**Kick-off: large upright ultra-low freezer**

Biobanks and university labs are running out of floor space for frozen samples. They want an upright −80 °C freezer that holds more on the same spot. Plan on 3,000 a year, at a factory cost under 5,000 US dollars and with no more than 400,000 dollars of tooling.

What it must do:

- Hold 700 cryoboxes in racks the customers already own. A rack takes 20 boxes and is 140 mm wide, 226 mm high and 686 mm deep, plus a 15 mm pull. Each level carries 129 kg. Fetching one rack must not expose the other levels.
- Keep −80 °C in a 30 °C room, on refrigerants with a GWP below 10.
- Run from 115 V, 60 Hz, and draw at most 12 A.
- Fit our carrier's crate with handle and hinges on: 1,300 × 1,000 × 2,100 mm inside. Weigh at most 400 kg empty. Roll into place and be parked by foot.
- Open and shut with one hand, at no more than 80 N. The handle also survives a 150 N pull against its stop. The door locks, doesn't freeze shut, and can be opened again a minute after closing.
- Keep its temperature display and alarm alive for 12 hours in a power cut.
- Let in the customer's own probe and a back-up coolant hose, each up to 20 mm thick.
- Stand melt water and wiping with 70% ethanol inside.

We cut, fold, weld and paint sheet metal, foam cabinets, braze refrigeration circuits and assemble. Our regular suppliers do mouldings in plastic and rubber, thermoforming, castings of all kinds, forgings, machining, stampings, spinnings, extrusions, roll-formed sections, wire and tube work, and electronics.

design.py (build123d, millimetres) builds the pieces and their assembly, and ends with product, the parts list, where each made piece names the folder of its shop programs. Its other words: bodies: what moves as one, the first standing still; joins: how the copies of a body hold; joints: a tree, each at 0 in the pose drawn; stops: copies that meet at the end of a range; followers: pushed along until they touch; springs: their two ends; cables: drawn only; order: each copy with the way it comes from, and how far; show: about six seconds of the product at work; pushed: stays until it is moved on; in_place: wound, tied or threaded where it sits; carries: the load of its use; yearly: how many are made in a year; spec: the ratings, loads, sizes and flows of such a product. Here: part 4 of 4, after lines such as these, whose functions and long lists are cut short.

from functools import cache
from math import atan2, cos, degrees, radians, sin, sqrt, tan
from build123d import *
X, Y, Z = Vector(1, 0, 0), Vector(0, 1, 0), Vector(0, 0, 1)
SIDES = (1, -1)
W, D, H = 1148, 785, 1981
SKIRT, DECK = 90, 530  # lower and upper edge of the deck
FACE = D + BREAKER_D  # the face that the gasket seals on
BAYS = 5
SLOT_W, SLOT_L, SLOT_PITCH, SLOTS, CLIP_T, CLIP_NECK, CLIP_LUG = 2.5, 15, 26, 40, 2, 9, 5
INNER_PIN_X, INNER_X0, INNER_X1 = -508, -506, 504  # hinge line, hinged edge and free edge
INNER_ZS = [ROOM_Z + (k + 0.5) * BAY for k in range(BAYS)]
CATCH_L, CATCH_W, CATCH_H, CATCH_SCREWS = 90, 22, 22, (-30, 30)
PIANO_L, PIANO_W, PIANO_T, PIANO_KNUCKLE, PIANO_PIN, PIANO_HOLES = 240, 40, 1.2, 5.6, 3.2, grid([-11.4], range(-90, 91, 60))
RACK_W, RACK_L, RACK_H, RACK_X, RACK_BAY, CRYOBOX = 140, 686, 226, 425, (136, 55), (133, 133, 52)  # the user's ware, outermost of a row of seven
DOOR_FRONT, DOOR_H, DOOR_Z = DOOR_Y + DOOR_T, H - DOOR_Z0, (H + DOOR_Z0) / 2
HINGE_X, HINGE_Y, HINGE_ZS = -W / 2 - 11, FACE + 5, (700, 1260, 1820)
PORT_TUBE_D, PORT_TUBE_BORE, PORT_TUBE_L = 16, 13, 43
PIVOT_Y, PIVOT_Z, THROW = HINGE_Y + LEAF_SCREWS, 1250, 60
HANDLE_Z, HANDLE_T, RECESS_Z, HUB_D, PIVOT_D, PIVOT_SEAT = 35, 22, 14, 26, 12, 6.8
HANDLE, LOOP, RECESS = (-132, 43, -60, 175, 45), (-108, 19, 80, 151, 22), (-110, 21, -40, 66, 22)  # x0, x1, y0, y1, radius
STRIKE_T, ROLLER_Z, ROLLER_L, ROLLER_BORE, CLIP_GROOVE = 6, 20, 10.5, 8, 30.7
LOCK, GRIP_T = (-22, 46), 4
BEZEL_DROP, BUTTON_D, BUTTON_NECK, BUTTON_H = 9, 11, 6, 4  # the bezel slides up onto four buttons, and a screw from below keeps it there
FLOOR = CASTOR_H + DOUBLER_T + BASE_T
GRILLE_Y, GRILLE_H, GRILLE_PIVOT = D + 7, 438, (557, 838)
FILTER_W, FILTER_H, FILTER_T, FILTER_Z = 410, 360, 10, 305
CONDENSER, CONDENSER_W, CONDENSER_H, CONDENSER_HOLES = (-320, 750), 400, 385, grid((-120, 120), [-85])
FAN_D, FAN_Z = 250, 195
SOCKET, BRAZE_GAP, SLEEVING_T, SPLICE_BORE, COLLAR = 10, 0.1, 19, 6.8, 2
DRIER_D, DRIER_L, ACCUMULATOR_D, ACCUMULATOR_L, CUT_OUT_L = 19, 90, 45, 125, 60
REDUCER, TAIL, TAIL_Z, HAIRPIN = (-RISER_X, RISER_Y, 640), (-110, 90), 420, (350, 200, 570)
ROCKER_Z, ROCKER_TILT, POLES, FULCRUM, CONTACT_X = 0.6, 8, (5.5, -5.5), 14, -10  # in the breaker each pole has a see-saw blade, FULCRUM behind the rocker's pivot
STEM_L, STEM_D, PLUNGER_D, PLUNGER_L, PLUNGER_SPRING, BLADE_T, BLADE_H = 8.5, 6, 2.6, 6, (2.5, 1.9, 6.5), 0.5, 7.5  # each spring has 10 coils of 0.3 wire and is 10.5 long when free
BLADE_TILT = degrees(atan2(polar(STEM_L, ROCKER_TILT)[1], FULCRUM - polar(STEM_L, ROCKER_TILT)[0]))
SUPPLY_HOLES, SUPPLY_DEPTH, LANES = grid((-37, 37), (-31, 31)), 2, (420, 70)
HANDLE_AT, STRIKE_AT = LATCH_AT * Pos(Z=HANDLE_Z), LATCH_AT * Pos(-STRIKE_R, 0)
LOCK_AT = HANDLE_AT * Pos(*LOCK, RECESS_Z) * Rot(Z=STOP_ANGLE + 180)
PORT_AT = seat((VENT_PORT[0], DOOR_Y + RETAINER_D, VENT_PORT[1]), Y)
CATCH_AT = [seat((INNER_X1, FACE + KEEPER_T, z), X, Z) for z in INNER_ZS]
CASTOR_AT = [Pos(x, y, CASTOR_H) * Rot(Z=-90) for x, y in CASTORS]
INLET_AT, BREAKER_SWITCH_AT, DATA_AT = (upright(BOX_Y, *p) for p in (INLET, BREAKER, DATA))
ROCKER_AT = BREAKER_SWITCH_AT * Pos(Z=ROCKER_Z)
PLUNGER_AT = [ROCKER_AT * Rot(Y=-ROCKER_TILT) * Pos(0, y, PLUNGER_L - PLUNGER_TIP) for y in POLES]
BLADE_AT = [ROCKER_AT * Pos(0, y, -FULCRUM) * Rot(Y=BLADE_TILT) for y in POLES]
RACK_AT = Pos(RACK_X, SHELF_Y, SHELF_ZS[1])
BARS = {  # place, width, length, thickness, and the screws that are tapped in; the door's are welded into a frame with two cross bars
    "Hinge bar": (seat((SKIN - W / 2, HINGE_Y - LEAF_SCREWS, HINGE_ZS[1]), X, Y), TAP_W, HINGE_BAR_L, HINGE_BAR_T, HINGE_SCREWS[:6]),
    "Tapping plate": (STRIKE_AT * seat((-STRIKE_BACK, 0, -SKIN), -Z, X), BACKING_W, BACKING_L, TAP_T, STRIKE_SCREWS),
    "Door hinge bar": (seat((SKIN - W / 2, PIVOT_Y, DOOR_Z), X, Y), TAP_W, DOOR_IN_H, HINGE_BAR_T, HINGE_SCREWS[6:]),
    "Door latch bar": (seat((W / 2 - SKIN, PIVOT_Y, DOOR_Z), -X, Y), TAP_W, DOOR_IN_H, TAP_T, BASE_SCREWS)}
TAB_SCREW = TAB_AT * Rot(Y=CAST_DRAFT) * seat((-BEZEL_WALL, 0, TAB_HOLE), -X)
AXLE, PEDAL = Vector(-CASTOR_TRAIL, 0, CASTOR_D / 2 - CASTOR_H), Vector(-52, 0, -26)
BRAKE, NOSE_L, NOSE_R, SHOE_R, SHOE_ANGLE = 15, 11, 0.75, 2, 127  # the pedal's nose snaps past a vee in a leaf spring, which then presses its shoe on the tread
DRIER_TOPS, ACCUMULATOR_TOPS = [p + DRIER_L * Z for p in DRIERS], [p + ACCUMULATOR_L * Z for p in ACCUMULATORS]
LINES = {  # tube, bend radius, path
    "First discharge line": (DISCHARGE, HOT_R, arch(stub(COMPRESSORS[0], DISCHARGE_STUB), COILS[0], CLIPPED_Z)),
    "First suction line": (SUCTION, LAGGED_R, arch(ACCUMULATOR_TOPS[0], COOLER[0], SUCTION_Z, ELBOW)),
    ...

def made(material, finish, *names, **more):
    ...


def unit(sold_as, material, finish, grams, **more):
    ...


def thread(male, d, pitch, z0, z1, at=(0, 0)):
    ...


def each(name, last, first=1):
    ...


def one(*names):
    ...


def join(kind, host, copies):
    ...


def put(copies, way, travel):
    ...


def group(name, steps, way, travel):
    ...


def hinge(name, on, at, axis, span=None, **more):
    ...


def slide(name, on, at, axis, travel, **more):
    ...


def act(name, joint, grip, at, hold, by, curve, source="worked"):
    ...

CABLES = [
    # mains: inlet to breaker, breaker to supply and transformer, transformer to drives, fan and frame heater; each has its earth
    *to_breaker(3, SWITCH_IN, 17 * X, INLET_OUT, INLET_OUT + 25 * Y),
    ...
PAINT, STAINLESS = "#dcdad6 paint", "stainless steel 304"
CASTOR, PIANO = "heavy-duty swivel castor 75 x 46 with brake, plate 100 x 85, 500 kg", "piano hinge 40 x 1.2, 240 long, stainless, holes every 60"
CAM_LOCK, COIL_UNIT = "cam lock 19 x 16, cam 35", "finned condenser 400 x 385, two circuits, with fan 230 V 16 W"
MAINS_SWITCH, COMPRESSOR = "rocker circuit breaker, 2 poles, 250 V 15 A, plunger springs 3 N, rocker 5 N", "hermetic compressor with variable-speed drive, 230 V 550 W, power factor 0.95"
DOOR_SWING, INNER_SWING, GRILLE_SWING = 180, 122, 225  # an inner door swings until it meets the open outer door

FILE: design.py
GRIP_AT = (HANDLE_AT * Pos(-45, LOOP[3] - GRIP_T, HANDLE_T / 2)).position
USUAL = "estimated from usual values"
UNLATCHED = {"handle": THROW}
OPEN = {**UNLATCHED, "door": 120}
WRAP = one("Latch side", "Hinge side", "Top", "Cabinet floor", "Back")
BREAKERS = [*each("Breaker rail", 2), *one("Hinge stile", "Latch stile"), *each("Breaker corner", 4)]
RETAINERS, GASKETS = each("Retainer rail", 2) + each("Retainer stile", 2), each("Short gasket", 2) + each("Long gasket", 2)
CAM_LOAD = [*map(list, zip(GASKETS, BREAKERS)), one("Latch cam", "Strike roller")]
DISPLAY_PARTS = one("Display", "Power key", "Status lamp", "USB socket")
DOOR_FRAME = one("Door hinge bar", "Door latch bar") + each("Door cross bar", 2)
TUBES = [*one("Evaporator inlet", "Evaporator top"), *each("Evaporator loop", 3), *one("Evaporator bottom", "Evaporator outlet")]
COIL = [part for pair in zip(TUBES, each("Splice", len(TUBES))) for part in pair]
BRAZED = [("First compressor-1", "First discharge line-1", "Condenser-1", "Drier-1", "First capillary-1", "Cascade exchanger-1",
           "First suction line-1", "Accumulator-1", "First compressor-1"),
          ("Second compressor-1", "Second discharge line-1", "Condenser-1", "Cooled gas line-1", "Oil separator-1", "Hot gas line-1", "Cascade exchanger-1", "Drier-2",
           "Second capillary-1", "Reducer-1", *COIL, "Second suction line-1", "Accumulator-2", "Second compressor-1", "Oil return-1", "Oil separator-1"),
          ("Second compressor-1", "Tank line-1", "Expansion tank-1"), ("Pressure switch-1", "Condenser-1"), ("Pressure switch-2", "Oil separator-1"),
          ("First capillary-1", "First suction line-1"), ("Second capillary-1", "Evaporator outlet-1")]
LAGGED = {"First suction lagging-1": "First suction line-1", "Second suction lagging-1": "Second suction line-1", "Inlet lagging-1": "Drier-2",
          "Accumulator lagging-1": "Accumulator-1", "Accumulator lagging-2": "Accumulator-2"}
CLIPPED = [name for name in one("First discharge line", "Second discharge line", "Cooled gas line") for _ in SIDES]
FOURS, FIVES = range(1, 5), range(1, BAYS + 1)

DECK_STEPS = [
    {"put": ["Base-1"]}, put(each("Clinch nut", 33, 9), -Z, 10), put(each("Castor doubler", 4) + each("Cross rail", 2), -Z, 40), put(each("Side frame", 2), Z, 40),
    *group("rear", [{"put": ["Rear panel-1"]}, put(each("Clinch nut", 2), Y, 10)], -Y, 40),
    put(["Front panel-1"], Y, 40), put(each("Filter rail", 2), Y, 30),
    *[step for k, s in zip((1, 2), SIDES) for step in group(f"bracket {k}", [{"put": [f"Grille bracket-{k}"]}, put([f"Clinch nut-{k + 6}"], -s * Z, 10)], Y, 30)],
    *[put([f"Castor {part}-{k}" for part in ("plate", "fork", "wheel", "pedal", "leaf spring")], -Z, 30) for k in FOURS], put(each("Castor bolt", 16), -Z, 14),
    put(one("Condenser", "Condenser fan"), Z, 450), put(one("First compressor", "Second compressor", "Oil separator", "Expansion tank", "Transformer", "Battery"), Z, 450),
    *group("exchanger", [{"put": ["Cascade exchanger-1"]}, put(["Exchanger probe-1"], -Y, 10),
                         put(["Exchanger lagging-1"], Y, 40), put(["Exchanger lagging-2"], -Y, 40)], Z, 450),
    put(one("Battery strap", "Battery fuse") + each("Cable saddle", 4), Z, 450),
    {"group": "electrics", "steps": [
        {"put": ["Electrical box-1"]}, *group("box shelf", [{"put": ["Box shelf-1"]}, put(each("Standoff", 5), -Z, 10)], Z, 80),
        put(each("Earth stud", 3), Y, 15), *[put(each(name, 3), -Y, 15) for name in ("Earth terminal", "Toothed washer", "Earth nut")],
        put(["Power supply-1"], -Y, 15), put(each("Supply screw", 4), Y, 10),
        put(["Control board-1"], Z, 70), put(each("Small screw", 5), Z, 70), put(["Data socket-1"], -Y, 20)]},
    {"put": ["@electrics"], "path": [[-30, 0, 0], [0, 0, 450]]}, put(["Mains inlet-1"], -Y, 40),
    put(one("Mains breaker", "Breaker rocker") + each("Rocker plunger", 2) + each("Rocker spring", 2) + each("Contact blade", 2), -Y, 40),
    put(each("Compressor bolt", 8) + each("Deck bolt", 14), Z, 450), {"put": each("Deck bolt", 17, 15), "path": [[0, 0, 20], [-80, 0, 0], [0, 0, 450]]},
    *group("box side", [{"put": ["Box side-1"]}, put(each("Box grommet", 2), -X, 10)], Z, 450), {"put": ["Box lid-1"], "path": [[0, 60, 0], [0, 0, 50], [60, 0, 0]]},
    put([f"Cover screw-{k}" for k in (30, 31, 33, 34)], Y, 12), put(["Cover screw-32", "Cover screw-35"], Z, 12),
    put(["Drier-1"] + each("Accumulator", 2) + each("Pressure switch", 2), Z, 15),
    *[put([line], Z, 15) for line in one("First suction line", "First capillary", "Oil return", "Tank line", "Hot gas line", "Second suction line")], put(COIL[-1:], Z, 15),
    *[step for k in (1, 3, 5) for step in group(f"line {k}", [{"put": [CLIPPED[k]]}, {"put": each("P-clip", k + 1, k), "along": CLIPPED[k]}], Z, 15)],
    put(["Grommet-9"], Y, 10), put(["Intake probe-1"], Y, 15)]
COIL_STEPS = [{"put": COIL[:1]}, *[put([part], Y, 760) for part in COIL[1:-1]], put(["Reducer-1"], -Z, 15), put(["Second capillary-1"], -Z, 110)]
FRAME_STEPS = [
    {"group": "top rail", "steps": [{"put": ["Breaker rail-2"]}, put(["Breaker corner-3"], -X, 20), put(["Breaker corner-4"], X, 20)]},
    {"put": ["Breaker rail-1"]}, put(["Breaker corner-1"], X, 20), put(["Breaker corner-2"], -X, 20), put(BREAKERS[2:4], Z, 20), put(["@top rail"], Z, 20),
    put(["Frame heater-1"], -Y, 25)]
CABINET_STEPS = [
    {"put": ["Top-1"]}, put(["Latch side-1"], X, 30), put(["Hinge side-1"], -X, 30),
    put(["Hinge bar-1", "Vacuum panel-2"], X, 40), put(["Tapping plate-1", "Vacuum panel-1"], -X, 40), put(["Top vacuum panel-1"], -Z, 40),
    *group("liner", [{"put": ["Liner-1"]}, put(each("Pilaster", 2), -X, 30), put(each("Pilaster", 4, 3), X, 30), put(["Liner end-1"], Z, 30), put(["Liner end-2"], -Z, 30),
                     *group("coil", COIL_STEPS, -Y, 720), put(["Grommet-8"], Y, 10), put(["Probe conduit-1"], -Y, 20)], -Z, 1450),
    *group("back", [{"put": ["Back-1"]}, put(["Vacuum panel-3"], Y, 30)], -Z, 1460),
    *group("floor", [{"put": ["Cabinet floor-1"]}, put(each("Clinch nut", 6, 3), Z, 10), put(each("Grommet", 4), -Z, 10), put(["Grommet-5"], Y, 10)], -Z, 170),
    put(["Drier-2"], -Z, 15), put(each("Access sleeve", 2), -Y, 70), *group("frame", FRAME_STEPS, Y, 30),
    {"put": ["Cabinet foam-1"], "in_place": "poured"}, put(each("Fill plug", 2), -Z, 15),
    put(each("Port bung", 2), Y, 50), put(each("Port plug", 2), -Y, 20), put(each("Keeper strip", BAYS) + one("Chamber probe", "Door ramp", "Door switch"), Y, 30),
    put(["Probe guard-1"], Y, 30), put(each("Stainless screw", 46, 31), Y, 15)]
FITTING_STEPS = [
    *[{"put": [f"Shelf clip-{k}"], "path": [[0, 0, 5.5], [15 if (k - 1) % 4 > 1 else -15, 0, 0]]} for k in range(1, 17)],
    *[{"group": f"shelf {k}", "steps": [{"put": [f"Shelf-{k}"]}, put(each("Shelf rib", 2 * k, 2 * k - 1), -Z, 30)]} for k in FOURS],
    *[{"put": [f"@shelf {k}"], "path": [[0, 0, CLIP_LUG + 1], [0, 750, 0]]} for k in FOURS],
    *group("rack", [{"put": ["Rack-1"]}, {"put": ["Cryobox-1"], "path": [[0, 0, 2.5], [-140, 0, 0]]}], Y, 750),
    *[step for k in FIVES for step in group(f"inner door {k}", [
        {"put": [f"Inner door-{k}"]}, put([f"Fixed hinge leaf-{k}", f"Moving hinge leaf-{k}"], Y, 10), put([f"Inner door core-{k}"], -Y, 30),
        put([f"Inner door back-{k}"], -Y, 30),
        *group(f"catch {k}", [{"put": [f"Catch block-{k}"]}, put([f"Magnet-{k}"], -Y, 10)], X, 20), put(each("Stainless screw", 20 + 2 * k, 19 + 2 * k), -X, 15)], Y, 40)],
    put(each("Stainless screw", 20), Y, 15),
    *group("grille", [{"put": ["Grille-1"]}, put(["Lower grille cap-1"], -Z, 30), put(["Upper grille cap-1"], Z, 30)], Y, 90),
    put(each("Grille washer", 2), X, 30), put(["Grille pin-1"], -Z, 15), put(["Grille pin-2"], Z, 15)]

DOOR_STEPS = [
    {"put": ["Door skin-1"]}, put(["Lower door cap-1"], -Z, 30), put(["Upper door cap-1"], Z, 30), put(["Bezel tab-1"], Y, 10),
    *group("door frame", [{"put": DOOR_FRAME[:1]}, put(DOOR_FRAME[2:], X, 10), put(DOOR_FRAME[1:2], X, 10)], -Y, 80),
    put(["Grommet-6"], -Z, 10), put(["Grommet-7"], Y, 10), put(["Vacuum panel-4", "Pressure port sleeve-1"], -Y, 80),
    {"put": ["Door foam-1"], "in_place": "poured"}, put(["Door panel-1"], -Y, 30),  # poured into the open pan; the fixture shuts the panel on it before it rises
    *group("sill", [{"put": ["Retainer rail-1"]}, put(["Magnet-6"], X, 200)], -Y, 30), put(["Retainer rail-2"], -Y, 30), put(RETAINERS[2:], -Y, 30),
    put(GASKETS[:2], -Y, 20), put(GASKETS[2:], -Y, 20),
    *group("port", [{"put": ["Pressure port tube-1"]}, put(["Port heater-1"], Y, 50), put(["Copper wool-1"], -Y, 25)], -Y, 60), put(["Port cap-1"], -Y, 15),
    put(each("Bezel button", 4), Y, 10), put(each("Cover screw", 24, 21), Y, 12),
    {"group": "bezel", "steps": [{"put": ["Bezel-1"]}, *group("face", [{"put": ["Face plate-1"]}, put(DISPLAY_PARTS, -Y, 15), put(["USB cap-1"], Y, 15)], Y, 30)]},
    {"put": ["@bezel"], "path": [[0, 0, -BEZEL_DROP], [0, 30, 0]]}, put(["Cover screw-25"], TAB_SCREW.z_axis.direction, 12),
    put(["Latch base-1"], X, 20), put(each("Latch screw", 2) + ["Stop pin-1"], X, 30)]
HANDLE_STEPS = [
    {"put": ["Handle-1"]}, put(["Grip-1"], -X, 30), put(one("Lock barrel", "Lock plug"), X, 25), put(one("Lock nut", "Lock wave washer"), -X, 20), put(["Lock tongue-1"], -X, 20),
    put(["Latch cam-1"], -X, 20), put(each("Cam screw", 2), -X, 20)]

product = {
    "name": "Upright ultra-low freezer, -80 C, 700 boxes",
    "yearly": 3000,
    "pieces": {
        **made("mild steel S235", PAINT, "Base", "Castor doubler", "Cross rail"),
        **made("structural steel S355", PAINT, "Grille bracket"),
        **made("steel DC01", PAINT, "Side frame", "Rear panel", "Front panel", "Filter rail", "Vent", "Side cover", "Latch side", "Hinge side", "Top",
               "Door skin", "Lower door cap", "Upper door cap", "Bezel tab", "Battery hatch"),
        **made("steel DC01", "#8e9096 paint", "Grille", "Lower grille cap", "Upper grille cap"),
        **made("galvanised steel DX51D", "zinc steel", "Back", "Cabinet floor", "Electrical box", "Box shelf", "Box lid", "Box side", "Battery strap"),
        **made("mild steel S235", "zinc steel", *BARS, "Door cross bar"),
        **made(STAINLESS, "stainless steel", "Liner", "Liner end", "Pilaster", "Shelf clip", "Shelf", "Shelf rib", "Inner door", "Inner door back", "Probe guard",
               "Strike plate", "Strike pin", "Latch cam"),
        **made("stainless steel 303", "stainless steel", "Hinge pin"),
        **made("stainless steel 430", "stainless steel", "Keeper strip"),
        **made("copper", "copper", *LINES, "Splice"),
        **made("brass C360", "brass", "Reducer"),
        **made("aluminium 6063-T6", "aluminium", "Hinge leaf", "Pressure port tube"),
        **made("aluminium A380", "#c9cacc paint", "Handle", "Latch base"),
        **made("foam", "#e3d7a3 plastic", "Cabinet foam", "Door foam", "Inner door core"),  # rigid polyurethane, which carries the liner and its load
        **made("foam", "dark grey plastic", "Exchanger lagging", "Port bung"),  # closed-cell grades
        **made("PVC", "#e6e3da plastic", "Breaker rail", "Hinge stile", "Latch stile", "Retainer rail", "Retainer stile", "Access sleeve", "Pressure port sleeve"),
        **made("silicone", "#d8d8d4 plastic", "Short gasket", "Long gasket"),
        **made("silicone", "#4a5fa8 plastic", "USB cap"),
        **made("rubber EPDM", "#26283a plastic", "Grip"),
        **made("ABS", "#e6e3da plastic", "Door panel"),
        **made("ABS", "black plastic", "Breaker corner", "Catch block"),
        **made("ABS", "#4a7cd0 plastic", "Bezel"),
        **made("PC", "#1c1a28 plastic", "Face plate"),
        **made("TPE", "white plastic", "Port plug"),
        **made("PA6", "black plastic", "Port cap"),
        **made("acetal (POM)", "black plastic", "Door ramp"),
        **made("FR4", "green plastic", "Control board"),
        **{name: {"bought": size} for name, size in {
            "Clinch nut": "CLINCH M6", "Castor bolt": "ISO4017 M8x12", "Cover screw": "TAPPING 4.2x9.5", "Grille pin": "ISO4017 M6x12", "Roller clip": "DIN6799 7",
            "Grille washer": "NYLON M6", "Grille magnet": "MAGNET 12x7", "Compressor bolt": "ISO4017 M6x35", "Deck bolt": "ISO4017 M6x12", "Standoff": "STANDOFF M3x8",
            "Small screw": "ISO7045 M3x6", "Earth stud": "STUD M4x12", "Earth nut": "ISO4032 M4", "Hinge screw": "ISO7380 M8x20", "Latch screw": "ISO7380 M8x12",
            "Supply screw": "ISO7045 M3x3", "Cam screw": "ISO10642 M5x16", "Status lamp": "LED 3", "Hinge washer": "ISO7089 M8"}.items()},
        "Stainless screw": {"bought": "TAPPING 3.5x13", "material": STAINLESS, "finish": "stainless steel"},
        "Stop pin": unit("hardened dowel pin 8 m6 x 24, steel, ISO 8734", "hardened steel", "steel", 9.4),
        "Strike roller": unit("hardened bearing inner ring 8 x 12 x 10.5", "bearing steel 100Cr6", "steel", 5),
        "Castor plate": unit(CASTOR, "steel", "zinc steel", 380), "Castor fork": unit(CASTOR, "steel", "zinc steel", 330),
        "Castor wheel": unit(CASTOR, "PA6", "black plastic", 220), "Castor pedal": unit(CASTOR, "steel", "zinc steel", 35),
        "Castor leaf spring": unit(CASTOR, "spring steel", "zinc steel", 8, flexible=True),
        "Air filter": unit("washable air filter 410 x 360 x 10", "PP", "dark grey plastic", 150),
        "Condenser": unit(COIL_UNIT, "aluminium", "black paint", 6000), "Condenser fan": unit(COIL_UNIT, "aluminium", "aluminium", 150),
        "First compressor": unit(f"{COMPRESSOR}, R290", "steel", "black paint", 12000),
        "Second compressor": unit(f"{COMPRESSOR}, R170", "steel", "black paint", 12000),
        "Cascade exchanger": unit("brazed-plate heat exchanger 120 x 150, 20 plates, on a foot", "stainless steel 316", "stainless steel", 2500),
        "Oil separator": unit("oil separator 76 x 175 with float valve", "steel", "black paint", 1500),
        "Drier": unit("spun copper filter drier 19 x 100", "copper", "copper", 40),
        "Accumulator": unit("spun copper suction accumulator 45 x 135", "copper", "copper", 180),
        "Expansion tank": unit("refrigerant expansion tank 160 x 290, 5 l, 33 bar, with restrictor", "steel", "black paint", 2500),
        "Pressure switch": unit("sealed high-pressure switch, 1/4 inch braze tube, opens at 24 bar, 24 V 0.5 A", "brass", "brass", 40),
        "P-clip": unit("P-clip 1/4 inch, band 12 x 0.8, steel lined with silicone", "steel", "zinc steel", 5),
        **{f"{name} lagging": unit(f"slit foam pipe lagging {bore} x {SLEEVING_T}", "foam", "black rubber", grams)
           for name, bore, grams in (("First suction", 10, 70), ("Second suction", 10, 60), ("Inlet", DRIER_D, 27), ("Accumulator", ACCUMULATOR_D, 29))},
        "Frame heater": unit("door-frame heating cable 230 V 40 W, 5 m, with earth braid and PVC sheath", "PVC", "grey plastic", 250),
        "Probe conduit": unit("flexible nylon conduit 12 x 10", "PA6", "black plastic", 28),
        "Fill plug": unit("hole plug 25 mm, flat head 30, panel 0.8 to 3.2", "PA6", "black plastic", 2),
        "Box grommet": unit("rubber grommet 20 x 15", "rubber", "black rubber", 1),
        "Bezel button": unit("flanged spacer bush 4.3 x 6 x 4, flange 11", "brass", "nickel", 1.2),
        "Power key": unit("capacitive touch key module 15 x 11, 5 V", "FR4", "green plastic", 1),
        "Power supply": unit("enclosed power supply 115 V to 13.8 V 35 W", "aluminium", "aluminium", 230, threads=[thread(False, 3, 0.5, 0, SUPPLY_DEPTH, p) for p in SUPPLY_HOLES]),
        "Mains inlet": unit("IEC 60320 C20 inlet, snap-in, 250 V 16 A", "PA6", "black plastic", 20),  # its detachable cord is left off
        "Mains breaker": unit(MAINS_SWITCH, "PA6", "black plastic", 25), "Breaker rocker": unit(MAINS_SWITCH, "PA6", "black plastic", 3),
        "Rocker plunger": unit(MAINS_SWITCH, "PA6", "white plastic", 0.04), "Contact blade": unit(MAINS_SWITCH, "copper", "silver", 0.6),
        "Rocker spring": unit(MAINS_SWITCH, "spring steel", "bright steel", 0.05),
        "Data socket": unit("RS-485 panel socket, snap-in", "PA6", "black plastic", 10),
        "Earth terminal": unit("ring terminal M4", "copper", "tin", 1), "Toothed washer": unit("toothed lock washer M4", "steel", "zinc steel", 0.14),
        "Grommet": unit("rubber grommet 8 x 5", "rubber", "black rubber", 0.4),
        "Cable saddle": unit("self-adhesive wire saddle 14 x 36", "PA6", "white plastic", 3),
        "Battery fuse": unit("push-on fuse holder with blade fuse 32 V 3 A", "PA6", "black plastic", 10),
        "Transformer": unit("autotransformer 115 V to 230 V 1500 VA", "steel", "dark grey paint", 9000),
        "Battery": unit("sealed lead-acid battery 12 V 7 Ah", "ABS", "black plastic", 2200),
        "Vacuum panel": unit("vacuum insulation panel 600 x 1200 x 25", "glass fibre", "aluminium", 4300),
        "Top vacuum panel": unit("vacuum insulation panel 600 x 1000 x 25", "glass fibre", "aluminium", 3600),
        "Exchanger probe": unit("Pt1000 surface probe", STAINLESS, "stainless steel", 30),
        **{name: unit("Pt1000 air probe 6 x 55, angled, class A", STAINLESS, "stainless steel", 10) for name in ("Chamber probe", "Intake probe")},
        "Door switch": unit("reed switch in a housing, 24 V 0.5 A", "ABS", "black plastic", 15),
        "Rack": unit("side-access freezer rack for 20 cryoboxes", STAINLESS, "stainless steel", 2600, prop=True),
        "Cryobox": unit("cryobox 133 x 133 x 52, with 81 vials", "PC", "white plastic", 350, prop=True),
        "Magnet": unit("block magnet 20 x 10 x 3, neodymium, epoxy-coated", "neodymium", "dark grey paint", 4.5),
        "Fixed hinge leaf": unit(PIANO, STAINLESS, "stainless steel", 75), "Moving hinge leaf": unit(PIANO, STAINLESS, "stainless steel", 60),
        "Port heater": unit("self-regulating anti-frost sleeve heater 12 V 4 W, 40 C", "silicone", "red plastic", 12),
        "Copper wool": unit("knitted copper mesh plug 13 x 18", "copper", "copper", 3),
        "Hinge bush": unit("flanged plain bush 10 x 12 x 30", "acetal (POM)", "black plastic", 2),
        "Pivot screw": unit("shoulder screw 12 x 20, M10, ISO 7379, 12.9", "alloy steel 12.9", "blackened steel", 40, threads=[thread(True, 10, 1.5, -3, -16)]),
        "Lock barrel": unit(CAM_LOCK, "zinc", "chrome", 18, threads=[thread(True, 19, 1, 0, -16)]), "Lock plug": unit(CAM_LOCK, "zinc", "chrome", 14),
        "Lock tongue": unit(CAM_LOCK, "steel", "zinc steel", 10),
        "Lock wave washer": unit("wave spring washer 10 x 16 x 0.25, 60 N", "spring steel", "bright steel", 0.23, flexible=True),
        "Lock nut": unit(CAM_LOCK, "steel", "zinc steel", 3, threads=[thread(False, 19, 1, 0, 3)]), "Key": unit(CAM_LOCK, "brass", "nickel", 8),
        "Display": unit("7 inch touch display module with serial port, 12 V 4 W", "glass", "#2a2c34 plastic", 250),
        "USB socket": unit("USB-A panel socket", "ABS", "black plastic", 6)},
    "bodies": {
        "cabinet": ["Base-1"],
        "door": [*one("Door skin", "Lower door cap", "Upper door cap", "Bezel tab", "Door foam", "Door panel", "Pressure port sleeve", "Pressure port tube",
                      "Port heater", "Copper wool", "Port cap", "Latch base", "Stop pin", "Pivot screw", "Bezel", "Face plate", "USB cap"),
                 *DISPLAY_PARTS, *RETAINERS, *GASKETS, "Vacuum panel-4", "Magnet-6", *DOOR_FRAME, *each("Hinge leaf", 6, 4), *each("Hinge bush", 3),
                 *each("Hinge screw", 12, 7), *each("Hinge washer", 12, 7), *each("Latch screw", 2), *each("Cover screw", 25, 21), *each("Bezel button", 4), *each("Grommet", 7, 6)],
        "handle": [*one("Handle", "Grip", "Latch cam", "Lock barrel", "Lock nut", "Lock wave washer"), *each("Cam screw", 2)], "lock": one("Lock plug", "Lock tongue"), "key": ["Key-1"],
        "roller": ["Strike roller-1"],
        **{f"inner door {k}": [*[f"{name}-{k}" for name in ("Inner door", "Inner door core", "Inner door back", "Catch block", "Magnet", "Moving hinge leaf")],
                               *each("Stainless screw", 20 + 2 * k, 19 + 2 * k)] for k in FIVES},
        "rack": one("Rack", "Cryobox"), "grille": one("Grille", "Lower grille cap", "Upper grille cap"),
        "filter": ["Air filter-1"], "fan": ["Condenser fan-1"], "rocker": ["Breaker rocker-1", *each("Rocker spring", 2)],
        **{f"{body} {k}": [f"{name}-{k}"] for k in (1, 2) for body, name in (("blade", "Contact blade"), ("plunger", "Rocker plunger"))},
        **{f"{body} {k}": [f"Castor {part}-{k}" for part in parts] for k in FOURS for body, *parts in (("swivel", "fork", "leaf spring"), ("wheel", "wheel"), ("brake", "pedal"))}},
    "joins": [  # the screws of castors, hinges, grille, strike and latch go in with thread locker
        *join("weld", "Base-1", each("Castor doubler", 4) + each("Cross rail", 2) + each("Side frame", 2) + one("Rear panel", "Front panel")),
        *[pair for post in each("Side frame", 2) for pair in join("weld", post, one("Rear panel", "Front panel"))],
        *join("weld", "Front panel-1", each("Grille bracket", 2) + each("Filter rail", 2)), ["Grille magnet-1", "Front panel-1", "glue"],
        # nuts, studs and standoffs are clinched: the sheet flows into a groove in their shanks
        *join("press", "Rear panel-1", each("Clinch nut", 2)), *join("press", "Cabinet floor-1", each("Clinch nut", 6, 3)),
        *[[f"Clinch nut-{k + 6}", f"Grille bracket-{k}", "press"] for k in (1, 2)], *join("press", "Base-1", each("Clinch nut", 33, 9)),
        *join("press", "Electrical box-1", each("Earth stud", 3)), *join("press", "Box shelf-1", each("Standoff", 5)),
        *join("weld", "Grille-1", one("Lower grille cap", "Upper grille cap")),
        *[[a, b, "solder"] for circuit in BRAZED for a, b in zip(circuit, circuit[1:])],  # brazed with a torch
        ["Exchanger lagging-1", "Exchanger lagging-2", "glue"], ["Exchanger probe-1", "Cascade exchanger-1", "glue"],
        *[[foam, host, "glue"] for foam, host in LAGGED.items()], *[[p_clip, line, "clamp"] for p_clip, line in zip(each("P-clip", len(CLIPPED)), CLIPPED)],
        ["Box shelf-1", "Electrical box-1", "weld"], *join("glue", "Base-1", each("Cable saddle", 4)),
        ["Battery fuse-1", "Battery-1", "press"],  # a sprung push-on contact
        *join("snap", "Electrical box-1", one("Mains inlet", "Mains breaker", "Data socket")),
        *[pair for side in WRAP[:2] for pair in join("weld", side, ["Top-1"])],
        # in cabinet and door the poured foam itself bonds to all that it touches
        *join("glue", "Cabinet foam-1", WRAP + BREAKERS[:4] + one("Liner", "Top vacuum panel", "Probe conduit") + each("Vacuum panel", 3) + each("Access sleeve", 2)),
        ["Hinge bar-1", "Hinge side-1", "glue"], ["Tapping plate-1", "Latch side-1", "glue"],
        # silicone seals the breaker to its corners and to the flanges of wrap and liner
        *[[f"Breaker corner-{k}", bar, "glue"] for k in FOURS for bar in (f"Breaker rail-{(k + 1) // 2}", "Hinge stile-1" if k in (2, 3) else "Latch stile-1")],
        *[[bar, sheet, "glue"] for bar, *sheets in zip(BREAKERS, one("Cabinet floor", "Top", "Hinge side", "Latch side"), ("Liner end-2", "Liner end-1", "Liner-1", "Liner-1"))
          for sheet in sheets],
        *join("glue", "Cabinet floor-1", BREAKERS[4:6]), *join("glue", "Top-1", BREAKERS[6:]),
        *join("weld", "Liner-1", each("Liner end", 2) + each("Pilaster", 4)),
        *[[a, b, "glue"] for a, b in zip(TUBES, ["Liner end-1", *["Liner-1"] * 5, "Liner end-2"])],  # on heat paste, under aluminium tape
        *[["Frame heater-1", bar, "glue"] for bar in BREAKERS[:4]],  # under aluminium tape
        ["Chamber probe-1", "Grommet-8", "press"], ["Intake probe-1", "Grommet-9", "press"],
        *[[f"{name}-{k}", f"Access sleeve-{k}", "press"] for k in (1, 2) for name in ("Port bung", "Port plug")],
        ["Cryobox-1", "Rack-1", "rests"], *[[f"Shelf clip-{k}", f"Pilaster-{(k - 1) % 4 + 1}", "rests"] for k in range(1, 17)],  # the clips hook into slots
        *[[f"Shelf rib-{k}", f"Shelf-{(k + 1) // 2}", "weld"] for k in range(1, 9)], *[[f"Shelf rib-{k // 4 * 2 + k % 2 + 1}", f"Shelf clip-{k + 1}", "rests"] for k in range(16)],
        *[[f"{a}-{k}", f"{b}-{k}", kind] for k in FIVES for a, b, kind in (
            ("Inner door core", "Inner door", "glue"), ("Inner door back", "Inner door", "glue"), ("Inner door back", "Inner door core", "glue"),
            ("Moving hinge leaf", "Inner door", "weld"), ("Magnet", "Catch block", "glue"))],
        *join("weld", "Door skin-1", one("Lower door cap", "Upper door cap", "Bezel tab")), *[[a, b, "weld"] for a in DOOR_FRAME[:2] for b in DOOR_FRAME[2:]],
        *[[a, b, "glue"] for a, b in zip(DOOR_FRAME, one("Door skin", "Door skin", "Lower door cap", "Upper door cap"))],  # structural adhesive
        *join("glue", "Door foam-1", one("Door skin", "Door panel", "Pressure port sleeve") + ["Vacuum panel-4"]), *join("glue", "Door panel-1", RETAINERS),
        *[[a, b, "snap"] for a, b in zip(GASKETS, RETAINERS)], ["Magnet-6", "Retainer rail-1", "glue"],  # this magnet works the door switch
        *[[a, b, "glue"] for loop in (GASKETS, RETAINERS) for a in loop[:2] for b in loop[2:]],
        *join("press", "Port heater-1", one("Pressure port tube", "Pressure port sleeve")),
        ["Copper wool-1", "Pressure port tube-1", "press"], ["Port cap-1", "Door panel-1", "glue"],
        *[[f"Hinge {name}-{k}", f"Hinge leaf-{k + leaf}", "press"] for k in (1, 2, 3) for name, leaf in (("pin", 0), ("bush", 3))],
        *join("snap", "Cabinet floor-1", each("Grommet", 5) + each("Fill plug", 2)), *join("snap", "Box side-1", each("Box grommet", 2)),
        *[[a, b, "snap"] for a, b in zip(each("Grommet", 9, 6), one("Lower door cap", "Door skin", "Liner", "Front panel"))],
        ["Strike pin-1", "Strike plate-1", "weld"], ["Roller clip-1", "Strike pin-1", "snap"], ["Stop pin-1", "Latch base-1", "press"], ["Grip-1", "Handle-1", "glue"],
        *join("glue", "Face plate-1", ["Bezel-1", *DISPLAY_PARTS]), ["USB cap-1", "USB socket-1", "press"]],
    "joints": [
        hinge("door", "cabinet", (HINGE_X, HINGE_Y, DOOR_Z), Z, [0, DOOR_SWING], after=UNLATCHED, holds_by=["Latch cam-1", "Strike roller-1"]),  # shut, it is captive; open, it lifts off its pins
        hinge("handle", "door", HANDLE_AT.position, -X, [0, THROW], holds_by="hand"),  # latched, the gasket's load on the cam's dwell holds it
        hinge("roller", "cabinet", (STRIKE_AT * Pos(Z=ROLLER_Z)).position, X),
        hinge("lock", "handle", LOCK_AT.position, X, [0, 90], holds_by=["Lock plug-1", "Lock barrel-1"]),
        slide("key", "lock", LOCK_AT.position, X, 20, loose=True),
        *[hinge(f"inner door {k}", "cabinet", (INNER_PIN_X, FACE + PIANO_KNUCKLE / 2, z), Z, [0, INNER_SWING], after=OPEN,
                holds_by=[f"Magnet-{k}", f"Keeper strip-{k}"]) for k, z in zip(FIVES, INNER_ZS)],
        slide("rack", "cabinet", RACK_AT.position, Y, 1750, loose=True, after={**OPEN, "inner door 3": 90}),
        hinge("grille", "cabinet", (*GRILLE_PIVOT, SKIRT), -Z, [0, GRILLE_SWING], holds_by=["Grille magnet-1", "Upper grille cap-1"]),  # on the ends of two bolts
        slide("filter", "cabinet", (CONDENSER[0], D + FILTER_T / 2, FILTER_Z), -X, FILTER_W + 10, comes_out=True, after={"grille": 90}),
        hinge("fan", "cabinet", (*CONDENSER, FLOOR + FAN_Z), Y),
        hinge("rocker", "cabinet", ROCKER_AT.position, Z, [0, 2 * ROCKER_TILT], holds_by=["Rocker plunger-1", "Contact blade-1"]),
        *[joint for k, blade, plunger in zip((1, 2), BLADE_AT, PLUNGER_AT) for joint in (
            hinge(f"blade {k}", "cabinet", blade.position, -Z, [0, 2 * BLADE_TILT]), slide(f"plunger {k}", "rocker", plunger.position, plunger.z_axis.direction, 1))],
        *[joint for k, at in zip(FOURS, CASTOR_AT) for joint in (
            hinge(f"swivel {k}", "cabinet", at.position, Z), hinge(f"wheel {k}", f"swivel {k}", (at * Pos(AXLE)).position, X),
            hinge(f"brake {k}", f"swivel {k}", (at * Pos(PEDAL)).position, -X, [0, BRAKE], holds_by=[f"Castor leaf spring-{k}", f"Castor pedal-{k}"]))]],
    "stops": [{"joint": "handle", "at": at, "between": ["Latch cam-1", "Stop pin-1"]} for at in (0, THROW)] + [
        {"joint": f"brake {k}", "at": at, "between": [f"Castor pedal-{k}", f"Castor {part}-{k}"]} for k in FOURS for at, part in ((0, "fork"), (BRAKE, "wheel"))],
    "followers": [follower for k in (1, 2) for follower in (
        {"joint": f"blade {k}", "between": [f"Contact blade-{k}", "Breaker rocker-1"], "pushed": True},
        {"joint": f"plunger {k}", "between": [f"Rocker plunger-{k}", f"Contact blade-{k}"], "toward": -1})],
    "springs": [{"copy": f"Rocker spring-{k}", "from": [f"plunger {k}", list(p.position)], "to": ["rocker", list((p * Pos(Z=PLUNGER_SPRING[2])).position)]}
                for k, p in enumerate(PLUNGER_AT, 1)],
    "order": [
        *DECK_STEPS, *group("cabinet", CABINET_STEPS, Z, 170),
        *[{"put": each("Deck bolt", k + 1, k), "path": [[0, 0, -60], [s * 60, 0, 0]]} for k, s in zip((18, 20), SIDES)],  # the tails are brazed through the rear vent's opening
        {"put": each("Cover screw", 41, 36), "path": [[0, 0, -50], [-600, 0, 0]]},
        *[{"put": [foam], "in_place": "opened"} for foam in LAGGED],  # slit, and closed round the lines after brazing
        put(["Battery hatch-1"], Y, 10), put(["Toothed washer-6"], Y, 10), put(each("Cover screw", 29, 26), Y, 12),
        put(["Grille magnet-1"], Y, 10), put(["Air filter-1"], -X, FILTER_W + 10), *FITTING_STEPS,
        put(["Vent-1"], -Y, 10), put(each("Cover screw", 20, 13), -Y, 12),
        *[step for k, s in zip((1, 2), SIDES) for step in (
            put([f"Side cover-{k}"], s * X, 10), put([f"Toothed washer-{k + 3}"], s * X, 10), put(each("Cover screw", 6 * k, 6 * k - 5), s * X, 12))],
        *group("door", DOOR_STEPS, Y, 60),
        *[step for k in (1, 2, 3) for step in group(f"hinge {k}", [
            {"put": [f"Hinge leaf-{k}"]}, put([f"Hinge pin-{k}"], Z, 45),
            *group(f"leaf {k}", [{"put": [f"Hinge leaf-{k + 3}"]}, put([f"Hinge bush-{k}"], -Z, 35)], Z, 40)], -X, 30)],
        put(each("Hinge washer", 12), -X, 10), put(each("Hinge screw", 12), -X, 25),
        *group("strike", [{"put": ["Strike plate-1"]}, put(["Strike pin-1"], X, 15), put(["Strike roller-1"], X, 15), put(["Roller clip-1"], -Y, 15)], X, 20),
        put(each("Hinge washer", 14, 13), X, 10), put(each("Hinge screw", 14, 13), X, 25),
        *group("handle", HANDLE_STEPS, X, 30), put(["Pivot screw-1"], X, 45), put(["Key-1"], X, 20)],
    "show": [{"light": True, "seconds": 0.5}, {"move": {"handle": THROW, "fan": 720}, "seconds": 1}, {"move": {"door": 120, "fan": 2160}, "seconds": 2},
             {"move": {"inner door 3": 90, "fan": 3240}, "seconds": 1.5}, {"move": {"rack": 300, "fan": 3960}, "seconds": 1}],
    "carries": [{"on": each("Shelf", 4), "newtons": 4 * 1265}],
    "cables": CABLES,
    "spec": {
        "size": [1246, 915, H], "grams": 353000, "volts": 115, "watts": 1200, "hot": {"Port heater-1": 40, "Frame heater-1": 40},
        "mates": [["Clinch nut-1", "M6"]], "wetted": ["Liner-1", "Liner end-2", "Shelf-1", "Inner door-1", "Inner door back-1"], "meets": ["water", "ethanol"], "range_c": [-86, 32],
        "loads": [{"joint": "handle", "newtons": 150}],
        "flows": [{"of": "air", "bar": 0.02, "in": list((PORT_AT * Pos(Z=PORT_TUBE_L)).position), "out": list(PORT_AT.position), "bore": 3},
                  {"of": "refrigerant R170", "bar": 14, "in": list(Vector(REDUCER) + 30 * Z), "out": list(ACCUMULATOR_TOPS[1] + 20 * Z), "bore": 6.5}],  # the splices are narrowest
        "acts": [
            act("key turn", "lock", "Key-1", (LOCK_AT * Pos(Z=18)).position, "Handle-1", ["Lock wave washer-1", one("Lock plug", "Lock barrel")],
                [[0, 0], [3, 120], [85, 110], [90, 200]]),
            act("unlatch", "handle", "Grip-1", GRIP_AT, "Base-1", CAM_LOAD, [[0, 0], [1, 31], [6, 31], [7, 0], [12, -4], [21, 0], [THROW, -1]]),
            act("door", "door", "Grip-1", GRIP_AT, "Base-1", [["Hinge bush-1", "Hinge pin-1"], "suction"], [[0, 0], [0.3, 45], [2, 12], [120, 10]], USUAL),
            act("inner door", "inner door 3", "Catch block-3", (CATCH_AT[2] * Pos(0, 5 - CATCH_W, CATCH_H)).position, "Base-1",
                ["Magnet-3", "ice"], [[0, 0], [0.1, 23], [1, 2], [90, 1]]),
            act("drawer", "rack", "Rack-1", (RACK_AT * Pos(0, RACK_L / 2 + 15, RACK_H / 2 - 10)).position, "Base-1",
                [["Rack-1", "Shelf-2"], "ice"], [[0, 0], [1, 15], [5, 9], [RACK_L, 8]]),
            act("freezer latch", "handle", "Grip-1", GRIP_AT, "Base-1", CAM_LOAD, [[THROW, 1], [22, 0], [18, 15], [14, 51], [10, 60], [6.5, 58], [6, 27], [0, 27]]),
            act("grille open", "grille", "Upper grille cap-1", (-440, GRILLE_Y, SKIRT + GRILLE_H - 5), "Base-1",
                ["Grille magnet-1"], [[0, 0], [0.1, 35], [1, 2], [90, 1]]),
            act("filter out", "filter", "Air filter-1", (CONDENSER[0] - FILTER_W / 2 + 2, D + FILTER_T + 18, FILTER_Z), "Base-1",
                [["Air filter-1", "Filter rail-1"]], [[0, 0], [1, 1], [FILTER_W, 0.5]]),
            act("key press", "rocker", "Breaker rocker-1", (BREAKER_SWITCH_AT * Pos(10, 0, 5)).position, "Base-1",
                [*each("Rocker spring", 2), *[[f"Rocker plunger-{k}", f"Contact blade-{k}"] for k in (1, 2)]], [[0, 0], [0.5, 5], [8, 1.5], [15.5, -2.5], [2 * ROCKER_TILT, 5]]),
            act("brake on", "brake 1", "Castor pedal-1", (CASTOR_AT[0] * Pos(PEDAL - 35 * X)).position, "Base-1",
                [one("Castor leaf spring", "Castor pedal")], [[0, 0], [0.2, 50], [2, 58], [7.5, 20], [14.5, -30], [BRAKE, 50]])]},
}
